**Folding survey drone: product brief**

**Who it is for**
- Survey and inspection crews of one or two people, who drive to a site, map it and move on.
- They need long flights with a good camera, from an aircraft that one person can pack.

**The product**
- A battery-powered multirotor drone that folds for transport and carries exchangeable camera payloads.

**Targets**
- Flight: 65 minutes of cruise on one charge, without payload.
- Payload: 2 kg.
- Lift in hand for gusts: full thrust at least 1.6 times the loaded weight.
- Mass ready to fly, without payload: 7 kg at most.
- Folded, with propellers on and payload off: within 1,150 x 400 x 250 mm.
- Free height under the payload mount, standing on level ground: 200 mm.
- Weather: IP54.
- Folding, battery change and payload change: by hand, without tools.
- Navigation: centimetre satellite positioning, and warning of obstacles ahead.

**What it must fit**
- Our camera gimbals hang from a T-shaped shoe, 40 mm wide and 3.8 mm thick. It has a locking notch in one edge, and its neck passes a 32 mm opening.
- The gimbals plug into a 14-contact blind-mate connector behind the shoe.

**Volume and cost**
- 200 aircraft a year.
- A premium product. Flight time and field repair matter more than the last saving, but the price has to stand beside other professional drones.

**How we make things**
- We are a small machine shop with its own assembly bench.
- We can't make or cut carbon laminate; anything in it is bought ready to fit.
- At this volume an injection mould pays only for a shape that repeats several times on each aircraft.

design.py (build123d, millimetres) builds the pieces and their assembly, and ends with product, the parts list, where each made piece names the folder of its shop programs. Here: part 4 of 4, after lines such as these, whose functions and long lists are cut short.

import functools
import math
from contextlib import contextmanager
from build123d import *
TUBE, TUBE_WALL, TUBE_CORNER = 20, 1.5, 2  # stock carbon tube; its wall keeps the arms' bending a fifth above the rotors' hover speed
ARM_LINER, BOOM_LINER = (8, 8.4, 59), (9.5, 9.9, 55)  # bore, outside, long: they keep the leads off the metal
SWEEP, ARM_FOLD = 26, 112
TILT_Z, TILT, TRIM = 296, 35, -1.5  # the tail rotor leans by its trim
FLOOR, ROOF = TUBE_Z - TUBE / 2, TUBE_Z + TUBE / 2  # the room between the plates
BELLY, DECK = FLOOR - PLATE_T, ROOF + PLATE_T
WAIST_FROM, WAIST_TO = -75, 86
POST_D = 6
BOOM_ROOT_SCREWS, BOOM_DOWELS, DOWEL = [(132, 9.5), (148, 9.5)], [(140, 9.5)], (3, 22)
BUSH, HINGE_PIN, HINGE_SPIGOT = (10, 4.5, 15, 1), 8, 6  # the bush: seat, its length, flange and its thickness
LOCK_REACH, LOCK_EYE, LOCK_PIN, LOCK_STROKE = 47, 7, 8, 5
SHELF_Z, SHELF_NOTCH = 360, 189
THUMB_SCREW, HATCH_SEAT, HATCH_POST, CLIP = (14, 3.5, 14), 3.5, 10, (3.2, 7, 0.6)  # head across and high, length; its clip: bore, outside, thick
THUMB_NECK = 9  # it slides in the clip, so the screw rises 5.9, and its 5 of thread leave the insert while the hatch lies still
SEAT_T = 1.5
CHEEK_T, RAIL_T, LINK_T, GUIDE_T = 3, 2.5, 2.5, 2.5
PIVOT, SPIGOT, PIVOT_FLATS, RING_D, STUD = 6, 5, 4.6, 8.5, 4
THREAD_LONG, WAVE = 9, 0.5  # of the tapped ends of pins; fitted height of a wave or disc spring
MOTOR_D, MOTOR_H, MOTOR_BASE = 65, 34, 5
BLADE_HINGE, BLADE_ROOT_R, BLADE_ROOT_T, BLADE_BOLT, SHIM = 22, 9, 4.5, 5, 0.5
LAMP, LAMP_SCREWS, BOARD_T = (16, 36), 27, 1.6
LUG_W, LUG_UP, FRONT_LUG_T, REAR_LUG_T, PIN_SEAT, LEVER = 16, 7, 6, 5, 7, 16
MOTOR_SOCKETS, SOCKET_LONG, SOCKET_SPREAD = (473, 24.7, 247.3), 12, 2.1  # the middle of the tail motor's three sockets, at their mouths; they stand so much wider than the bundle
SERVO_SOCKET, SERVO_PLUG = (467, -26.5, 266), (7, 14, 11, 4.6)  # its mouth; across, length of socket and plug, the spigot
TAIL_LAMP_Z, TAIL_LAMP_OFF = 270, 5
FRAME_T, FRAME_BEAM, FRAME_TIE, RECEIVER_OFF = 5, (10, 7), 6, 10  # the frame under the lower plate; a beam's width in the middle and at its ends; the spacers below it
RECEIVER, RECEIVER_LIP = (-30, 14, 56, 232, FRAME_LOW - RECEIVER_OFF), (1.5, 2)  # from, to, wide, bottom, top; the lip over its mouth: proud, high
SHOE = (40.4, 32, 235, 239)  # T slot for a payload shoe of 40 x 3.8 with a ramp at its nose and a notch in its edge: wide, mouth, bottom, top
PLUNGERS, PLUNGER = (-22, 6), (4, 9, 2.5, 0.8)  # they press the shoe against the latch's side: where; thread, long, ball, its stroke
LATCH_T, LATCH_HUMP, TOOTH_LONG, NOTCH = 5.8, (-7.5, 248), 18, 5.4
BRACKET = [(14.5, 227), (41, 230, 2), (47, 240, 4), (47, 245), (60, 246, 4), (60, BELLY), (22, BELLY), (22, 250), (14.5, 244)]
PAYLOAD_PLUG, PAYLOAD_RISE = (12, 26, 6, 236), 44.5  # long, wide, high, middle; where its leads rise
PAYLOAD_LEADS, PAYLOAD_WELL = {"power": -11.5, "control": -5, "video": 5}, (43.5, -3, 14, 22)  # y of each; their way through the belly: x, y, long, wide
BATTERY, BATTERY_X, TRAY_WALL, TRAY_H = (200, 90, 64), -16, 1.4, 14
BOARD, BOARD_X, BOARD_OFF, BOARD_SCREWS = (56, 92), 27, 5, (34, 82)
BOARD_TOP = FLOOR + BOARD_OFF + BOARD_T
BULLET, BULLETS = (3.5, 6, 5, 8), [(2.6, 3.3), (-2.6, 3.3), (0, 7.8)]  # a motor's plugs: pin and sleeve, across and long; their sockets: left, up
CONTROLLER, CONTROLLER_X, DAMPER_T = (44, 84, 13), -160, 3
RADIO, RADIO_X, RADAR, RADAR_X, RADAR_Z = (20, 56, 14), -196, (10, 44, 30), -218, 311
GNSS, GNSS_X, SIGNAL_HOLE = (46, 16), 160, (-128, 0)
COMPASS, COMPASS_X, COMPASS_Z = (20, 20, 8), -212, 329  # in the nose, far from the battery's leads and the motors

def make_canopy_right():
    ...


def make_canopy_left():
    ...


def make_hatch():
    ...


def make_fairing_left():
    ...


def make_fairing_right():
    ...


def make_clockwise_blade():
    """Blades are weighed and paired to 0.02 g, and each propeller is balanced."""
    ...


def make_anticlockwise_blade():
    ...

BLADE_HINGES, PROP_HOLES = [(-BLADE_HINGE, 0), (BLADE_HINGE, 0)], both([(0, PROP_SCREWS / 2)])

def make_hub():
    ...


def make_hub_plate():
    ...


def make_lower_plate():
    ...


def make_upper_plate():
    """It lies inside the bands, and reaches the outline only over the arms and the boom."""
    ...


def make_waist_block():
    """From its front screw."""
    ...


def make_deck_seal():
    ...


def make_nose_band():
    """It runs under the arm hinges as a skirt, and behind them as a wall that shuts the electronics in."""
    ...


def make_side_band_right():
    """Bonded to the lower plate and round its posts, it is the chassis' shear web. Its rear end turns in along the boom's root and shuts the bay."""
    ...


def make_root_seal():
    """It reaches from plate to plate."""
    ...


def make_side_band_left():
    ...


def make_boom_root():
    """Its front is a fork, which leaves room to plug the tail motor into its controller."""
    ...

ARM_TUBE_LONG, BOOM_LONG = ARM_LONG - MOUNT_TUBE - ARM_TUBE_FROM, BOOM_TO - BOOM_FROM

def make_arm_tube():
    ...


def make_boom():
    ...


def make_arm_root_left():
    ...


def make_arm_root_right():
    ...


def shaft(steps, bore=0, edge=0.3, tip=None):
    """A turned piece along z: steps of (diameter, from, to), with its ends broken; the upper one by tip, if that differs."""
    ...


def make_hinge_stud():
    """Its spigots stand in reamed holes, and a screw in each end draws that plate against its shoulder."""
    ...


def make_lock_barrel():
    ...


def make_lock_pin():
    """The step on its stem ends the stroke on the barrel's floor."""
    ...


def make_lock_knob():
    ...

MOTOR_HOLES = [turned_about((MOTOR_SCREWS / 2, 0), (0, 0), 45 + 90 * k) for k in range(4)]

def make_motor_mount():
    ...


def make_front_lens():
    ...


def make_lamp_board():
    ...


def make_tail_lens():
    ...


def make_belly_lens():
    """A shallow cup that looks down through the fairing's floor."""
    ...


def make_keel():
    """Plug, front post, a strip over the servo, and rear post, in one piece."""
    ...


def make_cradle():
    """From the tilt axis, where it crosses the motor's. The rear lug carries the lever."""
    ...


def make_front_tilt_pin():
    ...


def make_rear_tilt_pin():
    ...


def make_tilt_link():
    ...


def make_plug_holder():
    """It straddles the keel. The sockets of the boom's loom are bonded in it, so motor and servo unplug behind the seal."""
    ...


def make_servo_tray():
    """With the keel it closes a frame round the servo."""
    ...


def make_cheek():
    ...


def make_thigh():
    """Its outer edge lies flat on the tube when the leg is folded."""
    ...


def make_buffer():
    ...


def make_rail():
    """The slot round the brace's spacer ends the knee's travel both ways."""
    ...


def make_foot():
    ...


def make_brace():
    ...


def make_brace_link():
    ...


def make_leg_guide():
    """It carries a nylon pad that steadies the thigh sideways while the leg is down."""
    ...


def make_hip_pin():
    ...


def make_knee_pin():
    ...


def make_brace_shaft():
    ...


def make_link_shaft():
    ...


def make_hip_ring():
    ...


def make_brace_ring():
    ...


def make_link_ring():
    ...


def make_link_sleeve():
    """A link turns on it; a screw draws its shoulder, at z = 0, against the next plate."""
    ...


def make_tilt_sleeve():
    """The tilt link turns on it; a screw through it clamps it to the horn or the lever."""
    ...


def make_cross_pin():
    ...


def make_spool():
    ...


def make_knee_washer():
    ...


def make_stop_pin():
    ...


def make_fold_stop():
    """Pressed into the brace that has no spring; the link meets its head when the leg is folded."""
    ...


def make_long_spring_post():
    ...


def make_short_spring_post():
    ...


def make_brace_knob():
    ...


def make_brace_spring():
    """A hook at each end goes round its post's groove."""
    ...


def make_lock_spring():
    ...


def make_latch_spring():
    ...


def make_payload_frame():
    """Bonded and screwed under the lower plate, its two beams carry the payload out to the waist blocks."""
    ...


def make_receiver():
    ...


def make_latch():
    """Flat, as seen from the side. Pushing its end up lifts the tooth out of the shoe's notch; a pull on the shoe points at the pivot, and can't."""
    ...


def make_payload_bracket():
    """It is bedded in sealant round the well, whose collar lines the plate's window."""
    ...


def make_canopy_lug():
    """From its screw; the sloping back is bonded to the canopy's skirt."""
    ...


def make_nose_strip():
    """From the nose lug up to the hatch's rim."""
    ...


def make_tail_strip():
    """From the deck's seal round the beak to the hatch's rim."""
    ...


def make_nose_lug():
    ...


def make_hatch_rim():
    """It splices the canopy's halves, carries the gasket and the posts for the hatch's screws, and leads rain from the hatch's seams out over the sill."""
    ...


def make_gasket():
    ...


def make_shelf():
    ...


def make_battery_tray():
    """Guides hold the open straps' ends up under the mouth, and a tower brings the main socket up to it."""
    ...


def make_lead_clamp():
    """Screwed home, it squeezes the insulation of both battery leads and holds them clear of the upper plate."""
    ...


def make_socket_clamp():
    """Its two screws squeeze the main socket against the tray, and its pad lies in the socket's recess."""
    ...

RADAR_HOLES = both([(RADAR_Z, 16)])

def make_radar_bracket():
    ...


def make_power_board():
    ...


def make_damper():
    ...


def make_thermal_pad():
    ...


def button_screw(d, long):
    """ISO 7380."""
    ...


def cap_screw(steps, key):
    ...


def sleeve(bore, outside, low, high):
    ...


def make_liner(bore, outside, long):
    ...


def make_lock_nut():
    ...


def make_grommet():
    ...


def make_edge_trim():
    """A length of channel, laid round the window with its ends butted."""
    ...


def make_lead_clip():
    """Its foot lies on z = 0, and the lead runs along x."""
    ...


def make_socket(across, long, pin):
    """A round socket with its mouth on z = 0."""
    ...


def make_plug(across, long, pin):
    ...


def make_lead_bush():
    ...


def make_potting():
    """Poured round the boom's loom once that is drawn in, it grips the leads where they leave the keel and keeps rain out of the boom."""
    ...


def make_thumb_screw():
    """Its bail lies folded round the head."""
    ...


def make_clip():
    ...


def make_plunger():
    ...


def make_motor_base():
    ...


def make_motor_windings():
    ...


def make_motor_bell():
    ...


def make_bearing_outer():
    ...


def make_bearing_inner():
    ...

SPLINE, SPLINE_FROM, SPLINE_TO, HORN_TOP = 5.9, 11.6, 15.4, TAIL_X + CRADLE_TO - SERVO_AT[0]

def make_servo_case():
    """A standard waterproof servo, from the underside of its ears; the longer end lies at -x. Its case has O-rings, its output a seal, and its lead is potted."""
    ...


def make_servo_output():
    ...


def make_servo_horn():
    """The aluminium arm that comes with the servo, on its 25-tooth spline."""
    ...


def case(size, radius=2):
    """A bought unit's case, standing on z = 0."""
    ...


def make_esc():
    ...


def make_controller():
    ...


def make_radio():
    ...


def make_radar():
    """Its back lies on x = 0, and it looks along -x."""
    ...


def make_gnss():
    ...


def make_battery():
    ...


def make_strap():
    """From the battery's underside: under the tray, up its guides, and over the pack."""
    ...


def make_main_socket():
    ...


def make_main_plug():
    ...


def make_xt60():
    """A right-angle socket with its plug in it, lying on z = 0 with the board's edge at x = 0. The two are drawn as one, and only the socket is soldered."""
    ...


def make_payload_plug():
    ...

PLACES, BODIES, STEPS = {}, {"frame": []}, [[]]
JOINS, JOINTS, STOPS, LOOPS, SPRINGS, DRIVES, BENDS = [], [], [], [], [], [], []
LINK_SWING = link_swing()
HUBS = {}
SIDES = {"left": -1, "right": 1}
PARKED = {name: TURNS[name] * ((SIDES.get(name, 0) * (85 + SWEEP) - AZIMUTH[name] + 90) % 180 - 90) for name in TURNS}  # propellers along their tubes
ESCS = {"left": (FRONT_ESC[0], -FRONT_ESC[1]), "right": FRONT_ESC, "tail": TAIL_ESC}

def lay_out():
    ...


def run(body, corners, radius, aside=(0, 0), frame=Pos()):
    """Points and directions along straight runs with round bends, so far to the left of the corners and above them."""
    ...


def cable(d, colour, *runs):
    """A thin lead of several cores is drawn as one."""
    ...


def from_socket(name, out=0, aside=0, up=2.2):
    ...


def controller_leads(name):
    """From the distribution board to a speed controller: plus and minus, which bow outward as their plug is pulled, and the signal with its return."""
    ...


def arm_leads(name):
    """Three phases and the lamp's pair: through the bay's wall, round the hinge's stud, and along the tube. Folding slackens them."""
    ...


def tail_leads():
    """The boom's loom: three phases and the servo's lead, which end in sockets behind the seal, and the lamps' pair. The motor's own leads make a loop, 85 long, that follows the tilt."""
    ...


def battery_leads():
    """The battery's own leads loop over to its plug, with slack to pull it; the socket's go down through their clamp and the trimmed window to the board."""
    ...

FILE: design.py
def avionics_leads():
    top, row = DECK + DAMPER_T + CONTROLLER[2] - 1.5, CONTROLLER[0] / 2 - 7
    front, rear, (hole, _), start = CONTROLLER_X - row, CONTROLLER_X + row, SIGNAL_HOLE, from_socket("controller", -1)
    beside, plug_z, radio, compass = -BATTERY[1] / 2 - 7.5, PAYLOAD_PLUG[3] - 1, DECK + DAMPER_T + RADIO[2], COMPASS_Z + COMPASS[2] / 2
    rise = lambda name, z: [(BRACKET[0][0] + PAYLOAD_PLUG[0], PAYLOAD_LEADS[name], plug_z), *[(PAYLOAD_RISE, PAYLOAD_LEADS[name], level) for level in (plug_z, z)]]
    forward = lambda name, y, z: [*rise(name, FLOOR + 1.4), (-30, PAYLOAD_LEADS[name], FLOOR + 1.4), (-60, y, start[2]), (hole, y, start[2]), (hole, y, z)]
    for d, radius, corners in (
            (2.8, 8.5, [start, (hole, 0, start[2]), (hole, 0, top + 14), (rear - 1.5, 0, top + 14), (rear - 1.5, 0, top)]),
            (2.6, 9, [(front, 0, top), (front, 0, top + 14), (RADIO_X, 0, top + 14), (RADIO_X, 0, radio)]),
            (2.6, 9, [(front, 16, top), (front, 16, RADAR_Z + 10), (RADIO_X, 6, RADAR_Z + 10), (RADAR_X, 6, RADAR_Z + 10)]),
            (2.2, 9, [(front, -16, top), (front, -16, compass), (RADIO_X + 4, -4, compass), (COMPASS_X + COMPASS[0] / 2, -4, compass)]),
            (2.6, 9, [(rear, -32, top), (rear, -32, top + 12), (rear + 26, beside, top + 12), (WAIST_TO, beside, top + 12), (GNSS_X - 34, -8, SHELF_Z - 18), (GNSS_X - 8, 0, SHELF_Z - 18), (GNSS_X - 8, 0, SHELF_Z + SEAT_T)]),
            (2.4, 9, rise("power", BOARD_TOP - BOARD_T)),
            (2.2, 9, [*forward("control", -2.6, top + 14), (rear, -16, top + 14), (rear, -16, top)]),
            (2.2, 9, [*forward("video", 2.6, top + 20), (RADIO_X, 8, top + 20), (RADIO_X, 8, radio)])):
        yield cable(d, "black", run("frame", corners, radius))


def harness():
    return [*battery_leads(), *[lead for name in ESCS for lead in controller_leads(name)], *[lead for name in SIDES for lead in arm_leads(name)], *tail_leads(), *avionics_leads()]


# ---------------------------------------------------------------- pieces

AL6061, AL7075, STEEL = "aluminium 6061-T6", "aluminium 7075-T6", "stainless steel 303"
BLACK, RED, BRIGHT, BLUE, DYED, MILKY = "black anodised", "red anodised", "stainless steel", "#0a47ad paint", "black plastic", "#c9c9d2 plastic"
MADE = {
    "Lower plate": (AL7075, BLACK),
    "Upper plate": (AL7075, BLACK),
    "Nose band": ("PA12", "#17181b plastic"),
    "Side band left": ("PA12", "#17181b plastic"),
    "Side band right": ("PA12", "#17181b plastic"),
    "Canopy left": ("ABS", BLUE),
    "Canopy right": ("ABS", BLUE),
    "Hatch": ("PA12", "#26272b paint"),
    "Hatch rim": ("PA12", DYED),
    "Gasket": ("foam", "black foam"),
    "Shelf": ("PA12", DYED),
    "Nose lug": ("PA12", DYED),
    "Canopy lug": ("PA12", DYED),
    "Battery tray": ("PA12", DYED),
    "Socket clamp": ("PA12", DYED),
    "Radar bracket": ("PA12", DYED),
    "Power board": ("FR4", "green"),
    "Lamp board": ("FR4", "white"),
    "Damper": ("foam", "grey foam"),
    "Thermal pad": ("silicone", "light blue rubber"),
    "Arm root left": (AL6061, BLACK),
    "Arm root right": (AL6061, BLACK),
    "Hinge stud": (STEEL, BRIGHT),
    "Lock barrel": (AL6061, BLACK),
    "Lock pin": (STEEL, BRIGHT),
    "Lock spring": ("stainless steel 304", BRIGHT),
    "Lock knob": (AL6061, RED),
    "Motor mount": (AL6061, BLACK),
    "Front lens": ("PA12", MILKY),
    "Boom root": (AL6061, BLACK),
    "Keel": (AL6061, BLACK),
    "Cradle": (AL6061, BLACK),
    "Front tilt pin": (STEEL, BRIGHT),
    "Rear tilt pin": (STEEL, BRIGHT),
    "Tilt link": (AL7075, "dark grey anodised"),
    "Tilt sleeve": (STEEL, BRIGHT),
    "Servo tray": (AL6061, BLACK),
    "Fairing left": ("PA12", BLUE),
    "Fairing right": ("PA12", BLUE),
    "Tail lens": ("PA12", MILKY),
    "Hub": (AL7075, BLACK),
    "Hub plate": (AL7075, BLACK),
    "Clockwise blade": ("PA6-GF30", "#1d1d20 plastic"),
    "Anticlockwise blade": ("PA6-GF30", "#1d1d20 plastic"),
    "Cheek": (AL7075, BLACK),
    "Thigh": (AL6061, BLACK),
    "Buffer": ("rubber", "#8a4a48 rubber"),
    "Rail": (AL7075, BLACK),
    "Foot": ("PA12", DYED),
    "Brace": (AL7075, BLACK),
    "Brace link": (AL7075, BLACK),
    "Leg guide": (AL7075, "dark grey anodised"),
    "Hip pin": (STEEL, BRIGHT),
    "Knee pin": (STEEL, BRIGHT),
    "Brace shaft": (STEEL, BRIGHT),
    "Link shaft": (STEEL, BRIGHT),
    "Hip ring": ("acetal (POM)", "black plastic"),
    "Brace ring": ("acetal (POM)", "black plastic"),
    "Link ring": ("acetal (POM)", "black plastic"),
    "Link sleeve": (STEEL, BRIGHT),
    "Cross pin": (AL6061, BLACK),
    "Spool": (AL6061, BLACK),
    "Knee washer": (STEEL, BRIGHT),
    "Stop pin": (STEEL, BRIGHT),
    "Fold stop": (STEEL, BRIGHT),
    "Long spring post": (STEEL, BRIGHT),
    "Short spring post": (STEEL, BRIGHT),
    "Brace knob": (AL6061, RED),
    "Brace spring": ("stainless steel 304", BRIGHT),
    "Receiver": (AL6061, BLACK),
    "Latch": (AL6061, RED),
    "Latch spring": ("stainless steel 304", BRIGHT),
    "Payload bracket": ("PA12", DYED),
    "Deck seal": ("foam", "black foam"),
    "Belly lens": ("PA12", MILKY),
    "Payload frame": (AL7075, BLACK),
    "Waist block": (AL6061, BLACK),
    "Plug holder": ("PA12", DYED),
    "Lead clamp": ("PA12", DYED),
    "Nose strip": ("PA12", DYED),
    "Tail strip": ("PA12", DYED),
    "Root seal": ("foam", "black foam"),
}


def bought(name, material, finish, grams, *threads, **more):
    return {"bought": name, "material": material, "finish": finish, "grams": grams, **({"threads": list(threads)} if threads else {}), **more}


def thread(d, start, end, male=False):
    return {"male": male, "d": d, "pitch": {3: 0.5, 4: 0.7}[d], "from": list(start), "to": list(end)}


MOTOR = "brushless outrunner motor 6007, 260 KV, 22.2 V, 38 A peak, shaft 4"
SERVO_UNIT = "hobby servo standard 65 g, waterproof IP67, digital, 270 deg, 3.2 N m, 7.4 V"
SERVO_CONNECTOR = "round snap-in connector 7 mm, 3 poles, keyed, sealed IP67, 5 A"
CARBON_TUBE = f"roll-wrapped carbon fibre square tube {TUBE} x {TUBE} x {TUBE_WALL}, twill face, 100 GPa, cut and drilled"
TILT_BEARING = "flanged ball bearing F686-2RS, 6 x 13 x 5"
MAIN_CONNECTOR = "anti-spark battery connector QS8-S, 110 A, 180 A peak"
BOUGHT = {
    **{f"Screw {size}": {"bought": f"ISO7380 {size}", "finish": BRIGHT} for size in ("M2.5x12", "M2.5x16", "M2.5x25", "M3x5", "M3x6", "M3x8", "M3x10", "M3x12", "M3x20", "M3x30", "M4x8")},
    "Arm tube": bought(f"{CARBON_TUBE}, {ARM_TUBE_LONG} long", "carbon fibre", "#232428 plastic", 40),
    "Boom": bought(f"{CARBON_TUBE}, {BOOM_LONG} long", "carbon fibre", "#232428 plastic", 45),
    "Propeller screw": {"bought": "ISO4762 M3x25", "finish": "blackened steel"},
    "Blade bolt": bought("shoulder screw 5 x 12, M4 x 6, 12.9", "alloy steel 12.9", "blackened steel", 4, thread(4, (0, 0, -1), (0, 0, -6), True)),
    "Latch bolt": bought("shoulder screw 4 x 6, M3, stainless", "stainless steel", BRIGHT, 1.7, thread(3, (0, 0, -1.5), (0, 0, -7), True)),
    "Lock nut": {"bought": "ISO10511 M3", "finish": BRIGHT},
    "Washer": {"bought": "ISO7089 M3", "finish": BRIGHT},
    "Washer M4": {"bought": "ISO7089 M4", "finish": BRIGHT},
    "Large washer": bought("large washer ISO7093 M3, 9 x 0.8, stainless", "stainless steel", BRIGHT, 0.35),
    "Blade washer": bought("PTFE thrust washer 5.2 x 16 x 0.5", "PTFE", "white plastic", 0.2),
    "Blade wave spring": bought("light wave spring washer 5.3 x 10, 0.2 thick, 1.1 free, 30 N at 0.5", "stainless spring steel 301", BRIGHT, 0.09, flexible=True),
    "Hip disc spring": bought("disc spring washer DIN 2093 C 12.5 x 6.2 x 0.35, 0.8 free, 145 N at 0.5", "stainless spring steel 301", BRIGHT, 0.25, flexible=True),
    "Insert M2.5": {"bought": "INSERT M2.5x4"},
    "Insert M3": {"bought": "INSERT M3x5"},
    "Insert M4": {"bought": "INSERT M4x8"},
    "Standoff 20": bought("aluminium round spacer M3 x 20, threaded, outside 6", "aluminium", BLACK, 1.2, thread(3, (0, 0, 0), (0, 0, 20))),
    "Spacer 20": bought("aluminium round spacer M3 x 20, plain, outside 6", "aluminium", BLACK, 1.1),
    "Spacer 10": bought("aluminium round spacer M3 x 10, plain, outside 6", "aluminium", BLACK, 0.55),
    "Spacer 5": bought("aluminium round spacer M3 x 5, plain, outside 6", "aluminium", "aluminium", 0.3),
    "Lamp spacer": bought("nylon round spacer M2.5 x 5, plain, outside 5", "PA6", "white plastic", 0.1),
    "Guide pad": bought("nylon round spacer M3 x 5, threaded, outside 6", "PA6", DYED, 0.1, thread(3, (0, 0, 0), (0, 0, 5))),
    "Hinge bush": bought("flanged plain bush 8 x 10 x 5.5, flange 15, steel-backed with PTFE lining, 140 MPa", "steel, bronze and PTFE", "steel", 1.7),
    "Latch tooth": {"bought": f"ISO2338 {STUD}x{TOOTH_LONG}"},
    "Dowel": {"bought": f"ISO2338 {DOWEL[0]}x{DOWEL[1]}"},
    "Hatch screw": bought("captive thumb screw M4 x 14 with waisted shank, 5 of thread and folding bail, stainless", "stainless steel", "blackened steel", 4, thread(4, (0, 0, -THUMB_NECK), (0, 0, -THUMB_SCREW[2]), True)),
    "Hatch clip": {"bought": f"DIN6799 {CLIP[0]}", "finish": BRIGHT},
    "Ball plunger": bought("ball plunger M4 x 9, stainless, 8 to 14 N, with a nylon patch as thread lock", "stainless steel", BRIGHT, 0.6, thread(4, (0, 0, 0), (0, 0, PLUNGER[1]), True)),
    "Lead bush": bought("rubber cable grommet bush for an 11 mm hole, bore 8", "rubber", "black rubber", 0.5, flexible=True),
    "Lead potting": bought("polyurethane sealant", "polyurethane", "black rubber", 0.3),
    "Motor plug": bought("bullet connector 3.5 mm, 60 A, sleeved", "brass", DYED, 0.7),
    "Motor socket": bought("bullet connector socket 3.5 mm, 60 A, sleeved", "brass", DYED, 0.9),
    "Servo socket": bought(SERVO_CONNECTOR, "PA6", DYED, 1),
    "Servo plug": bought(SERVO_CONNECTOR, "PA6", DYED, 1),
    "Lead clip": bought("self-adhesive nylon cable clip for a 1.6 mm lead", "PA6", DYED, 0.1),
    "Edge trim": bought("rubber edge grommet strip for a 1.2 mm panel, cut to 90", "rubber", "black rubber", 0.8, flexible=True),
    "Arm liner": bought("nylon cable bush 8 x 0.2, cut from tube to 59", "PA6", DYED, 0.4, flexible=True),
    "Boom liner": bought("nylon cable bush 9.5 x 0.2, cut from tube to 55", "PA6", DYED, 0.5, flexible=True),
    "Grommet": bought("rubber grommet for a 12 mm hole, 12 x 8, 1.5 mm panel", "rubber", "black rubber", 0.9, flexible=True),
    "Motor base": bought(MOTOR, "aluminium 7075", BLACK, 30, *[thread(3, (x, y, 0), (x, y, 6.5)) for x, y in MOTOR_HOLES]),
    "Motor windings": bought(MOTOR, "copper on silicon steel", "copper", 80),
    "Motor bell": bought(MOTOR, "aluminium and steel", BLACK, 65, *[thread(3, (x, y, MOTOR_H), (x, y, MOTOR_H - 6.2)) for x, y in PROP_HOLES]),
    "Bearing outer ring": bought(TILT_BEARING, "bearing steel", "steel", 2),
    "Bearing inner ring": bought(TILT_BEARING, "bearing steel", "steel", 1),
    "Servo case": bought(SERVO_UNIT, "pa6, glass-filled", DYED, 62),
    "Servo output": bought(SERVO_UNIT, "steel", "steel", 1.2, thread(3, (0, 0, SPLINE_TO), (0, 0, SPLINE_TO - 5.5))),
    "Servo horn": bought(SERVO_UNIT, "aluminium", RED, 2, thread(3, (LEVER, 0, HORN_TOP), (LEVER, 0, HORN_TOP - LINK_T))),
    "Speed controller": bought("brushless speed controller 6S, 50 A, potted, with aluminium heat sink and 3.5 mm bullet sockets for the motor", "aluminium", "dark grey anodised", 32),
    "Flight controller": bought("flight controller 5 V 2.5 W, with gyros, accelerometers and barometer", "aluminium", "orange anodised", 55),
    "Radio": bought("radio and video modem 2.4 GHz, 5 V 3 W, with two antennas", "ABS", "dark grey plastic", 45),
    "Radar": bought("obstacle radar sensor 77 GHz, 5 V 2 W", "PBT", "light grey plastic", 30, *[thread(3, (0, y, 0), (-6, y, 0)) for _, y in RADAR_HOLES]),
    "RTK receiver": bought("RTK satellite receiver with antenna, 5 V 1 W", "ABS", "white plastic", 35),
    "Compass": bought("compass sensor module, three axes, 5 V 0.1 W", "ABS", "dark grey plastic", 5),
    "Battery": bought("semi-solid lithium battery 6S 22.2 V 30 Ah, 150 A, with protection board, fuse, thermistor and carrying handle", "lithium cells in a sleeve", "#2d3038 plastic", 2600),
    "Battery strap": bought("hook-and-loop strap 20 x 400 with buckle", "webbing", "red fabric", 6, flexible=True),
    "Main socket": bought(MAIN_CONNECTOR, "PA6", DYED, 15),
    "Main plug": bought(MAIN_CONNECTOR, "PA6", DYED, 15),
    "XT60 connector": bought("power connector XT60PW, socket and plug, 60 A", "PA6", "yellow plastic", 7),
    "Payload connector": bought("blind-mate payload connector, 14 spring contacts, 3 A", "PBT", DYED, 4),
}


def placed(name, piece):
    return [place * piece for place in PLACES[name]]


if __name__ == "__main__":
    lay_out()
    assembly = Compound(children=[
        *placed("Lower plate", make_lower_plate()),  # Lower plate
        *placed("Upper plate", make_upper_plate()),  # Upper plate
        *placed("Nose band", make_nose_band()),  # Nose band
        *placed("Side band left", make_side_band_left()),  # Side band left
        *placed("Side band right", make_side_band_right()),  # Side band right
        *placed("Canopy left", make_canopy_left()),  # Canopy left
        *placed("Canopy right", make_canopy_right()),  # Canopy right
        *placed("Hatch", make_hatch()),  # Hatch
        *placed("Hatch rim", make_hatch_rim()),  # Hatch rim
        *placed("Gasket", make_gasket()),  # Gasket
        *placed("Shelf", make_shelf()),  # Shelf
        *placed("Nose lug", make_nose_lug()),  # Nose lug
        *placed("Canopy lug", make_canopy_lug()),  # Canopy lug
        *placed("Battery tray", make_battery_tray()),  # Battery tray
        *placed("Socket clamp", make_socket_clamp()),  # Socket clamp
        *placed("Radar bracket", make_radar_bracket()),  # Radar bracket
        *placed("Power board", make_power_board()),  # Power board
        *placed("Lamp board", make_lamp_board()),  # Lamp board
        *placed("Damper", make_damper()),  # Damper
        *placed("Thermal pad", make_thermal_pad()),  # Thermal pad
        *placed("Arm root left", make_arm_root_left()),  # Arm root left
        *placed("Arm root right", make_arm_root_right()),  # Arm root right
        *placed("Hinge stud", make_hinge_stud()),  # Hinge stud
        *placed("Lock barrel", make_lock_barrel()),  # Lock barrel
        *placed("Lock pin", make_lock_pin()),  # Lock pin
        *placed("Lock spring", make_lock_spring()),  # Lock spring
        *placed("Lock knob", make_lock_knob()),  # Lock knob
        *placed("Arm tube", make_arm_tube()),  # Arm tube
        *placed("Motor mount", make_motor_mount()),  # Motor mount
        *placed("Front lens", make_front_lens()),  # Front lens
        *placed("Boom root", make_boom_root()),  # Boom root
        *placed("Boom", make_boom()),  # Boom
        *placed("Keel", make_keel()),  # Keel
        *placed("Cradle", make_cradle()),  # Cradle
        *placed("Front tilt pin", make_front_tilt_pin()),  # Front tilt pin
        *placed("Rear tilt pin", make_rear_tilt_pin()),  # Rear tilt pin
        *placed("Tilt link", make_tilt_link()),  # Tilt link
        *placed("Tilt sleeve", make_tilt_sleeve()),  # Tilt sleeve
        *placed("Servo tray", make_servo_tray()),  # Servo tray
        *placed("Fairing left", make_fairing_left()),  # Fairing left
        *placed("Fairing right", make_fairing_right()),  # Fairing right
        *placed("Tail lens", make_tail_lens()),  # Tail lens
        *placed("Hub", make_hub()),  # Hub
        *placed("Hub plate", make_hub_plate()),  # Hub plate
        *placed("Clockwise blade", make_clockwise_blade()),  # Clockwise blade
        *placed("Anticlockwise blade", make_anticlockwise_blade()),  # Anticlockwise blade
        *placed("Cheek", make_cheek()),  # Cheek
        *placed("Thigh", make_thigh()),  # Thigh
        *placed("Buffer", make_buffer()),  # Buffer
        *placed("Rail", make_rail()),  # Rail
        *placed("Foot", make_foot()),  # Foot
        *placed("Brace", make_brace()),  # Brace
        *placed("Brace link", make_brace_link()),  # Brace link
        *placed("Leg guide", make_leg_guide()),  # Leg guide
        *placed("Hip pin", make_hip_pin()),  # Hip pin
        *placed("Knee pin", make_knee_pin()),  # Knee pin
        *placed("Brace shaft", make_brace_shaft()),  # Brace shaft
        *placed("Link shaft", make_link_shaft()),  # Link shaft
        *placed("Hip ring", make_hip_ring()),  # Hip ring
        *placed("Brace ring", make_brace_ring()),  # Brace ring
        *placed("Link ring", make_link_ring()),  # Link ring
        *placed("Link sleeve", make_link_sleeve()),  # Link sleeve
        *placed("Cross pin", make_cross_pin()),  # Cross pin
        *placed("Spool", make_spool()),  # Spool
        *placed("Knee washer", make_knee_washer()),  # Knee washer
        *placed("Stop pin", make_stop_pin()),  # Stop pin
        *placed("Fold stop", make_fold_stop()),  # Fold stop
        *placed("Long spring post", make_long_spring_post()),  # Long spring post
        *placed("Short spring post", make_short_spring_post()),  # Short spring post
        *placed("Brace knob", make_brace_knob()),  # Brace knob
        *placed("Brace spring", make_brace_spring()),  # Brace spring
        *placed("Receiver", make_receiver()),  # Receiver
        *placed("Latch", make_latch()),  # Latch
        *placed("Latch spring", make_latch_spring()),  # Latch spring
        *placed("Payload bracket", make_payload_bracket()),  # Payload bracket
        *placed("Deck seal", make_deck_seal()),  # Deck seal
        *placed("Belly lens", make_belly_lens()),  # Belly lens
        *placed("Payload frame", make_payload_frame()),  # Payload frame
        *placed("Waist block", make_waist_block()),  # Waist block
        *placed("Plug holder", make_plug_holder()),  # Plug holder
        *placed("Lead clamp", make_lead_clamp()),  # Lead clamp
        *placed("Nose strip", make_nose_strip()),  # Nose strip
        *placed("Tail strip", make_tail_strip()),  # Tail strip
        *placed("Root seal", make_root_seal()),  # Root seal
        *placed("Screw M2.5x12", button_screw(2.5, 12)),  # Screw M2.5x12
        *placed("Screw M2.5x16", button_screw(2.5, 16)),  # Screw M2.5x16
        *placed("Screw M2.5x25", button_screw(2.5, 25)),  # Screw M2.5x25
        *placed("Screw M3x5", button_screw(3, 5)),  # Screw M3x5
        *placed("Screw M3x6", button_screw(3, 6)),  # Screw M3x6
        *placed("Screw M3x8", button_screw(3, 8)),  # Screw M3x8
        *placed("Screw M3x10", button_screw(3, 10)),  # Screw M3x10
        *placed("Screw M3x12", button_screw(3, 12)),  # Screw M3x12
        *placed("Screw M3x20", button_screw(3, 20)),  # Screw M3x20
        *placed("Screw M3x30", button_screw(3, 30)),  # Screw M3x30
        *placed("Screw M4x8", button_screw(4, 8)),  # Screw M4x8
        *placed("Propeller screw", cap_screw([(3, -25, 0), (5.5, 0, 3)], 2.5)),  # Propeller screw
        *placed("Blade bolt", cap_screw([(4, -6, -1), (3, -1, 0), (5, 0, 12), (9, 12, 16)], 2.5)),  # Blade bolt
        *placed("Latch bolt", cap_screw([(3, -7, -1.5), (2.2, -1.5, 0), (4, 0, 6), (7, 6, 9)], 2)),  # Latch bolt
        *placed("Lock nut", make_lock_nut()),  # Lock nut
        *placed("Washer", sleeve(3.2, 7, 0, 0.5)),  # Washer
        *placed("Washer M4", sleeve(4.3, 9, 0, 0.8)),  # Washer M4
        *placed("Large washer", sleeve(3.2, 9, 0, 0.8)),  # Large washer
        *placed("Blade washer", sleeve(5.2, 16, 0, SHIM)),  # Blade washer
        *placed("Blade wave spring", sleeve(5.3, 10, 0, WAVE)),  # Blade wave spring
        *placed("Hip disc spring", sleeve(6.2, 12.5, 0, WAVE)),  # Hip disc spring
        *placed("Insert M2.5", sleeve(2.5, 3.5, -4, 0)),  # Insert M2.5
        *placed("Insert M3", sleeve(3, 4, -5, 0)),  # Insert M3
        *placed("Insert M4", sleeve(4, 5, -8, 0)),  # Insert M4
        *placed("Standoff 20", sleeve(3, POST_D, 0, TUBE)),  # Standoff 20
        *placed("Spacer 20", sleeve(3.2, POST_D, 0, TUBE)),  # Spacer 20
        *placed("Spacer 10", sleeve(3.2, POST_D, 0, RECEIVER_OFF)),  # Spacer 10
        *placed("Spacer 5", sleeve(3.2, POST_D, 0, BOARD_OFF)),  # Spacer 5
        *placed("Lamp spacer", sleeve(2.7, 5, 0, TAIL_LAMP_OFF)),  # Lamp spacer
        *placed("Guide pad", sleeve(3, POST_D, 0, 5)),  # Guide pad
        *placed("Hinge bush", shaft([(BUSH[0], -BUSH[1], 0), (BUSH[2], 0, BUSH[3])], HINGE_PIN, 0.2)),  # Hinge bush
        *placed("Latch tooth", shaft([(STUD, 0, TOOTH_LONG)], edge=0.4)),  # Latch tooth
        *placed("Dowel", shaft([(DOWEL[0], 0, DOWEL[1])])),  # Dowel
        *placed("Hatch screw", make_thumb_screw()),  # Hatch screw
        *placed("Hatch clip", make_clip()),  # Hatch clip
        *placed("Ball plunger", make_plunger()),  # Ball plunger
        *placed("Lead bush", make_lead_bush()),  # Lead bush
        *placed("Lead potting", make_potting()),  # Lead potting
        *placed("Motor plug", make_plug(BULLET[2], BULLET[3], BULLET[0])),  # Motor plug
        *placed("Motor socket", make_socket(BULLET[2], SOCKET_LONG, BULLET[0])),  # Motor socket
        *placed("Servo plug", make_plug(SERVO_PLUG[0], SERVO_PLUG[2], SERVO_PLUG[3])),  # Servo plug
        *placed("Servo socket", make_socket(SERVO_PLUG[0], SERVO_PLUG[1], SERVO_PLUG[3])),  # Servo socket
        *placed("Lead clip", make_lead_clip()),  # Lead clip
        *placed("Edge trim", make_edge_trim()),  # Edge trim
        *placed("Arm liner", make_liner(*ARM_LINER)),  # Arm liner
        *placed("Boom liner", make_liner(*BOOM_LINER)),  # Boom liner
        *placed("Grommet", make_grommet()),  # Grommet
        *placed("Motor base", make_motor_base()),  # Motor base
        *placed("Motor windings", make_motor_windings()),  # Motor windings
        *placed("Motor bell", make_motor_bell()),  # Motor bell
        *placed("Bearing outer ring", make_bearing_outer()),  # Bearing outer ring
        *placed("Bearing inner ring", make_bearing_inner()),  # Bearing inner ring
        *placed("Servo case", make_servo_case()),  # Servo case
        *placed("Servo output", make_servo_output()),  # Servo output
        *placed("Servo horn", make_servo_horn()),  # Servo horn
        *placed("Speed controller", make_esc()),  # Speed controller
        *placed("Flight controller", make_controller()),  # Flight controller
        *placed("Radio", make_radio()),  # Radio
        *placed("Radar", make_radar()),  # Radar
        *placed("RTK receiver", make_gnss()),  # RTK receiver

        *placed("Compass", case(COMPASS)),  # Compass
        *placed("Battery", make_battery()),  # Battery
        *placed("Battery strap", make_strap()),  # Battery strap
        *placed("Main socket", make_main_socket()),  # Main socket
        *placed("Main plug", make_main_plug()),  # Main plug
        *placed("XT60 connector", make_xt60()),  # XT60 connector
        *placed("Payload connector", make_payload_plug()),  # Payload connector
    ])

    spin = lambda turns: {f"{name} rotor": PARKED[name] + 360 * turns for name in HUBS}
    legs = lambda swing: {f"{name} brace": swing for name in ("left", "right", "rear")}
    product = {
        "name": "Folding survey tricopter",
        "yearly": 200,
        "pieces": {name: {"folder": name.lower().replace(" ", "_"), "material": material, "finish": finish} for name, (material, finish) in MADE.items()} | BOUGHT,
        "bodies": BODIES, "joins": JOINS, "joints": JOINTS, "stops": STOPS, "loops": LOOPS, "springs": SPRINGS, "bends": BENDS, "drives": DRIVES,
        "order": STEPS[0],
        # Rails
        #   22.2 V, 29 A hovering (45 with the payload) and 115 A for seconds: battery with its fuse, 10 AWG pair, main plug, shunt on the power board. Pulling the main plug cuts everything.
        #   5 V 3 A: step-down converter on the power board, for flight controller, radio, radar, compass and RTK receiver. None of it leaves the body.
        #   5 V 1 A: the lamps' own converter, proof against a short and behind a 0.5 A fuse.
        #   7.4 V 5 A: a third converter, for the servo alone, with a plug for 8 A.
        #   22.2 V 3 A, fused: the payload.
        # Loads
        #   Each motor, 38 A peak: its own 50 A speed controller (XT60 and a 14 AWG pair; signal lead), three phase leads through its tube; the tail's have a second set of bullets behind the boom's seal. It has no brake or encoder.
        #   Servo, 1.3 A in steady use and 4 A stalled: three-core lead through the boom to a sealed 5 A plug, pulses from the flight controller.
        #   Four lamps, 120 mA each: a pair through each tube.
        #   Flight controller: eleven cores from the power board (5 V, four outputs, current, voltage).
        #   Radio, radar, compass and RTK receiver: a lead each from the flight controller, with 5 V and data.
        #   Payload, 14 contacts: six to a latching socket under the power board, four to the flight controller (CAN for the gimbal, trigger, exposure mark), four to the radio (Ethernet for video).
        #   Stop: the handset's motor-stop command disarms the speed controllers, and so does the loss of their signal.
        # Output: a rotor lifts 26 N at 3,300 rpm and 0.75 N m, a third of the loaded weight, and 48 N at its peak. Without payload it hovers on 640 W and cruises on 570.
        "cables": harness(),
        "tools": [{"on": "Receiver-1", "at": [(RECEIVER[0] + RECEIVER[1]) / 2, 0, SHOE[2]], "payload_kg": 2}],
        "carries": [{"on": ["Receiver-1"], "newtons": 20}],
        "balances": True,
        "show": [
            {"move": spin(2) | {"tail tilt": TILT - TRIM}, "seconds": 1.2, "steady": True},
            {"move": spin(5) | {"tail tilt": -TILT - TRIM}, "seconds": 1.6, "steady": True},
            {"move": spin(7) | {"tail tilt": 0}, "seconds": 1.2, "steady": True},
            {"move": legs(LINK_SWING) | {"left lock": LOCK_STROKE, "right lock": LOCK_STROKE}, "seconds": 1.2},
            {"move": {"left fold": ARM_FOLD, "right fold": ARM_FOLD}, "seconds": 1.5},
        ],
        "spec": {"grams": 5200, "volts": 22.2, "ip": 54, "watts": 570, "run_hours": 1.08},
    }
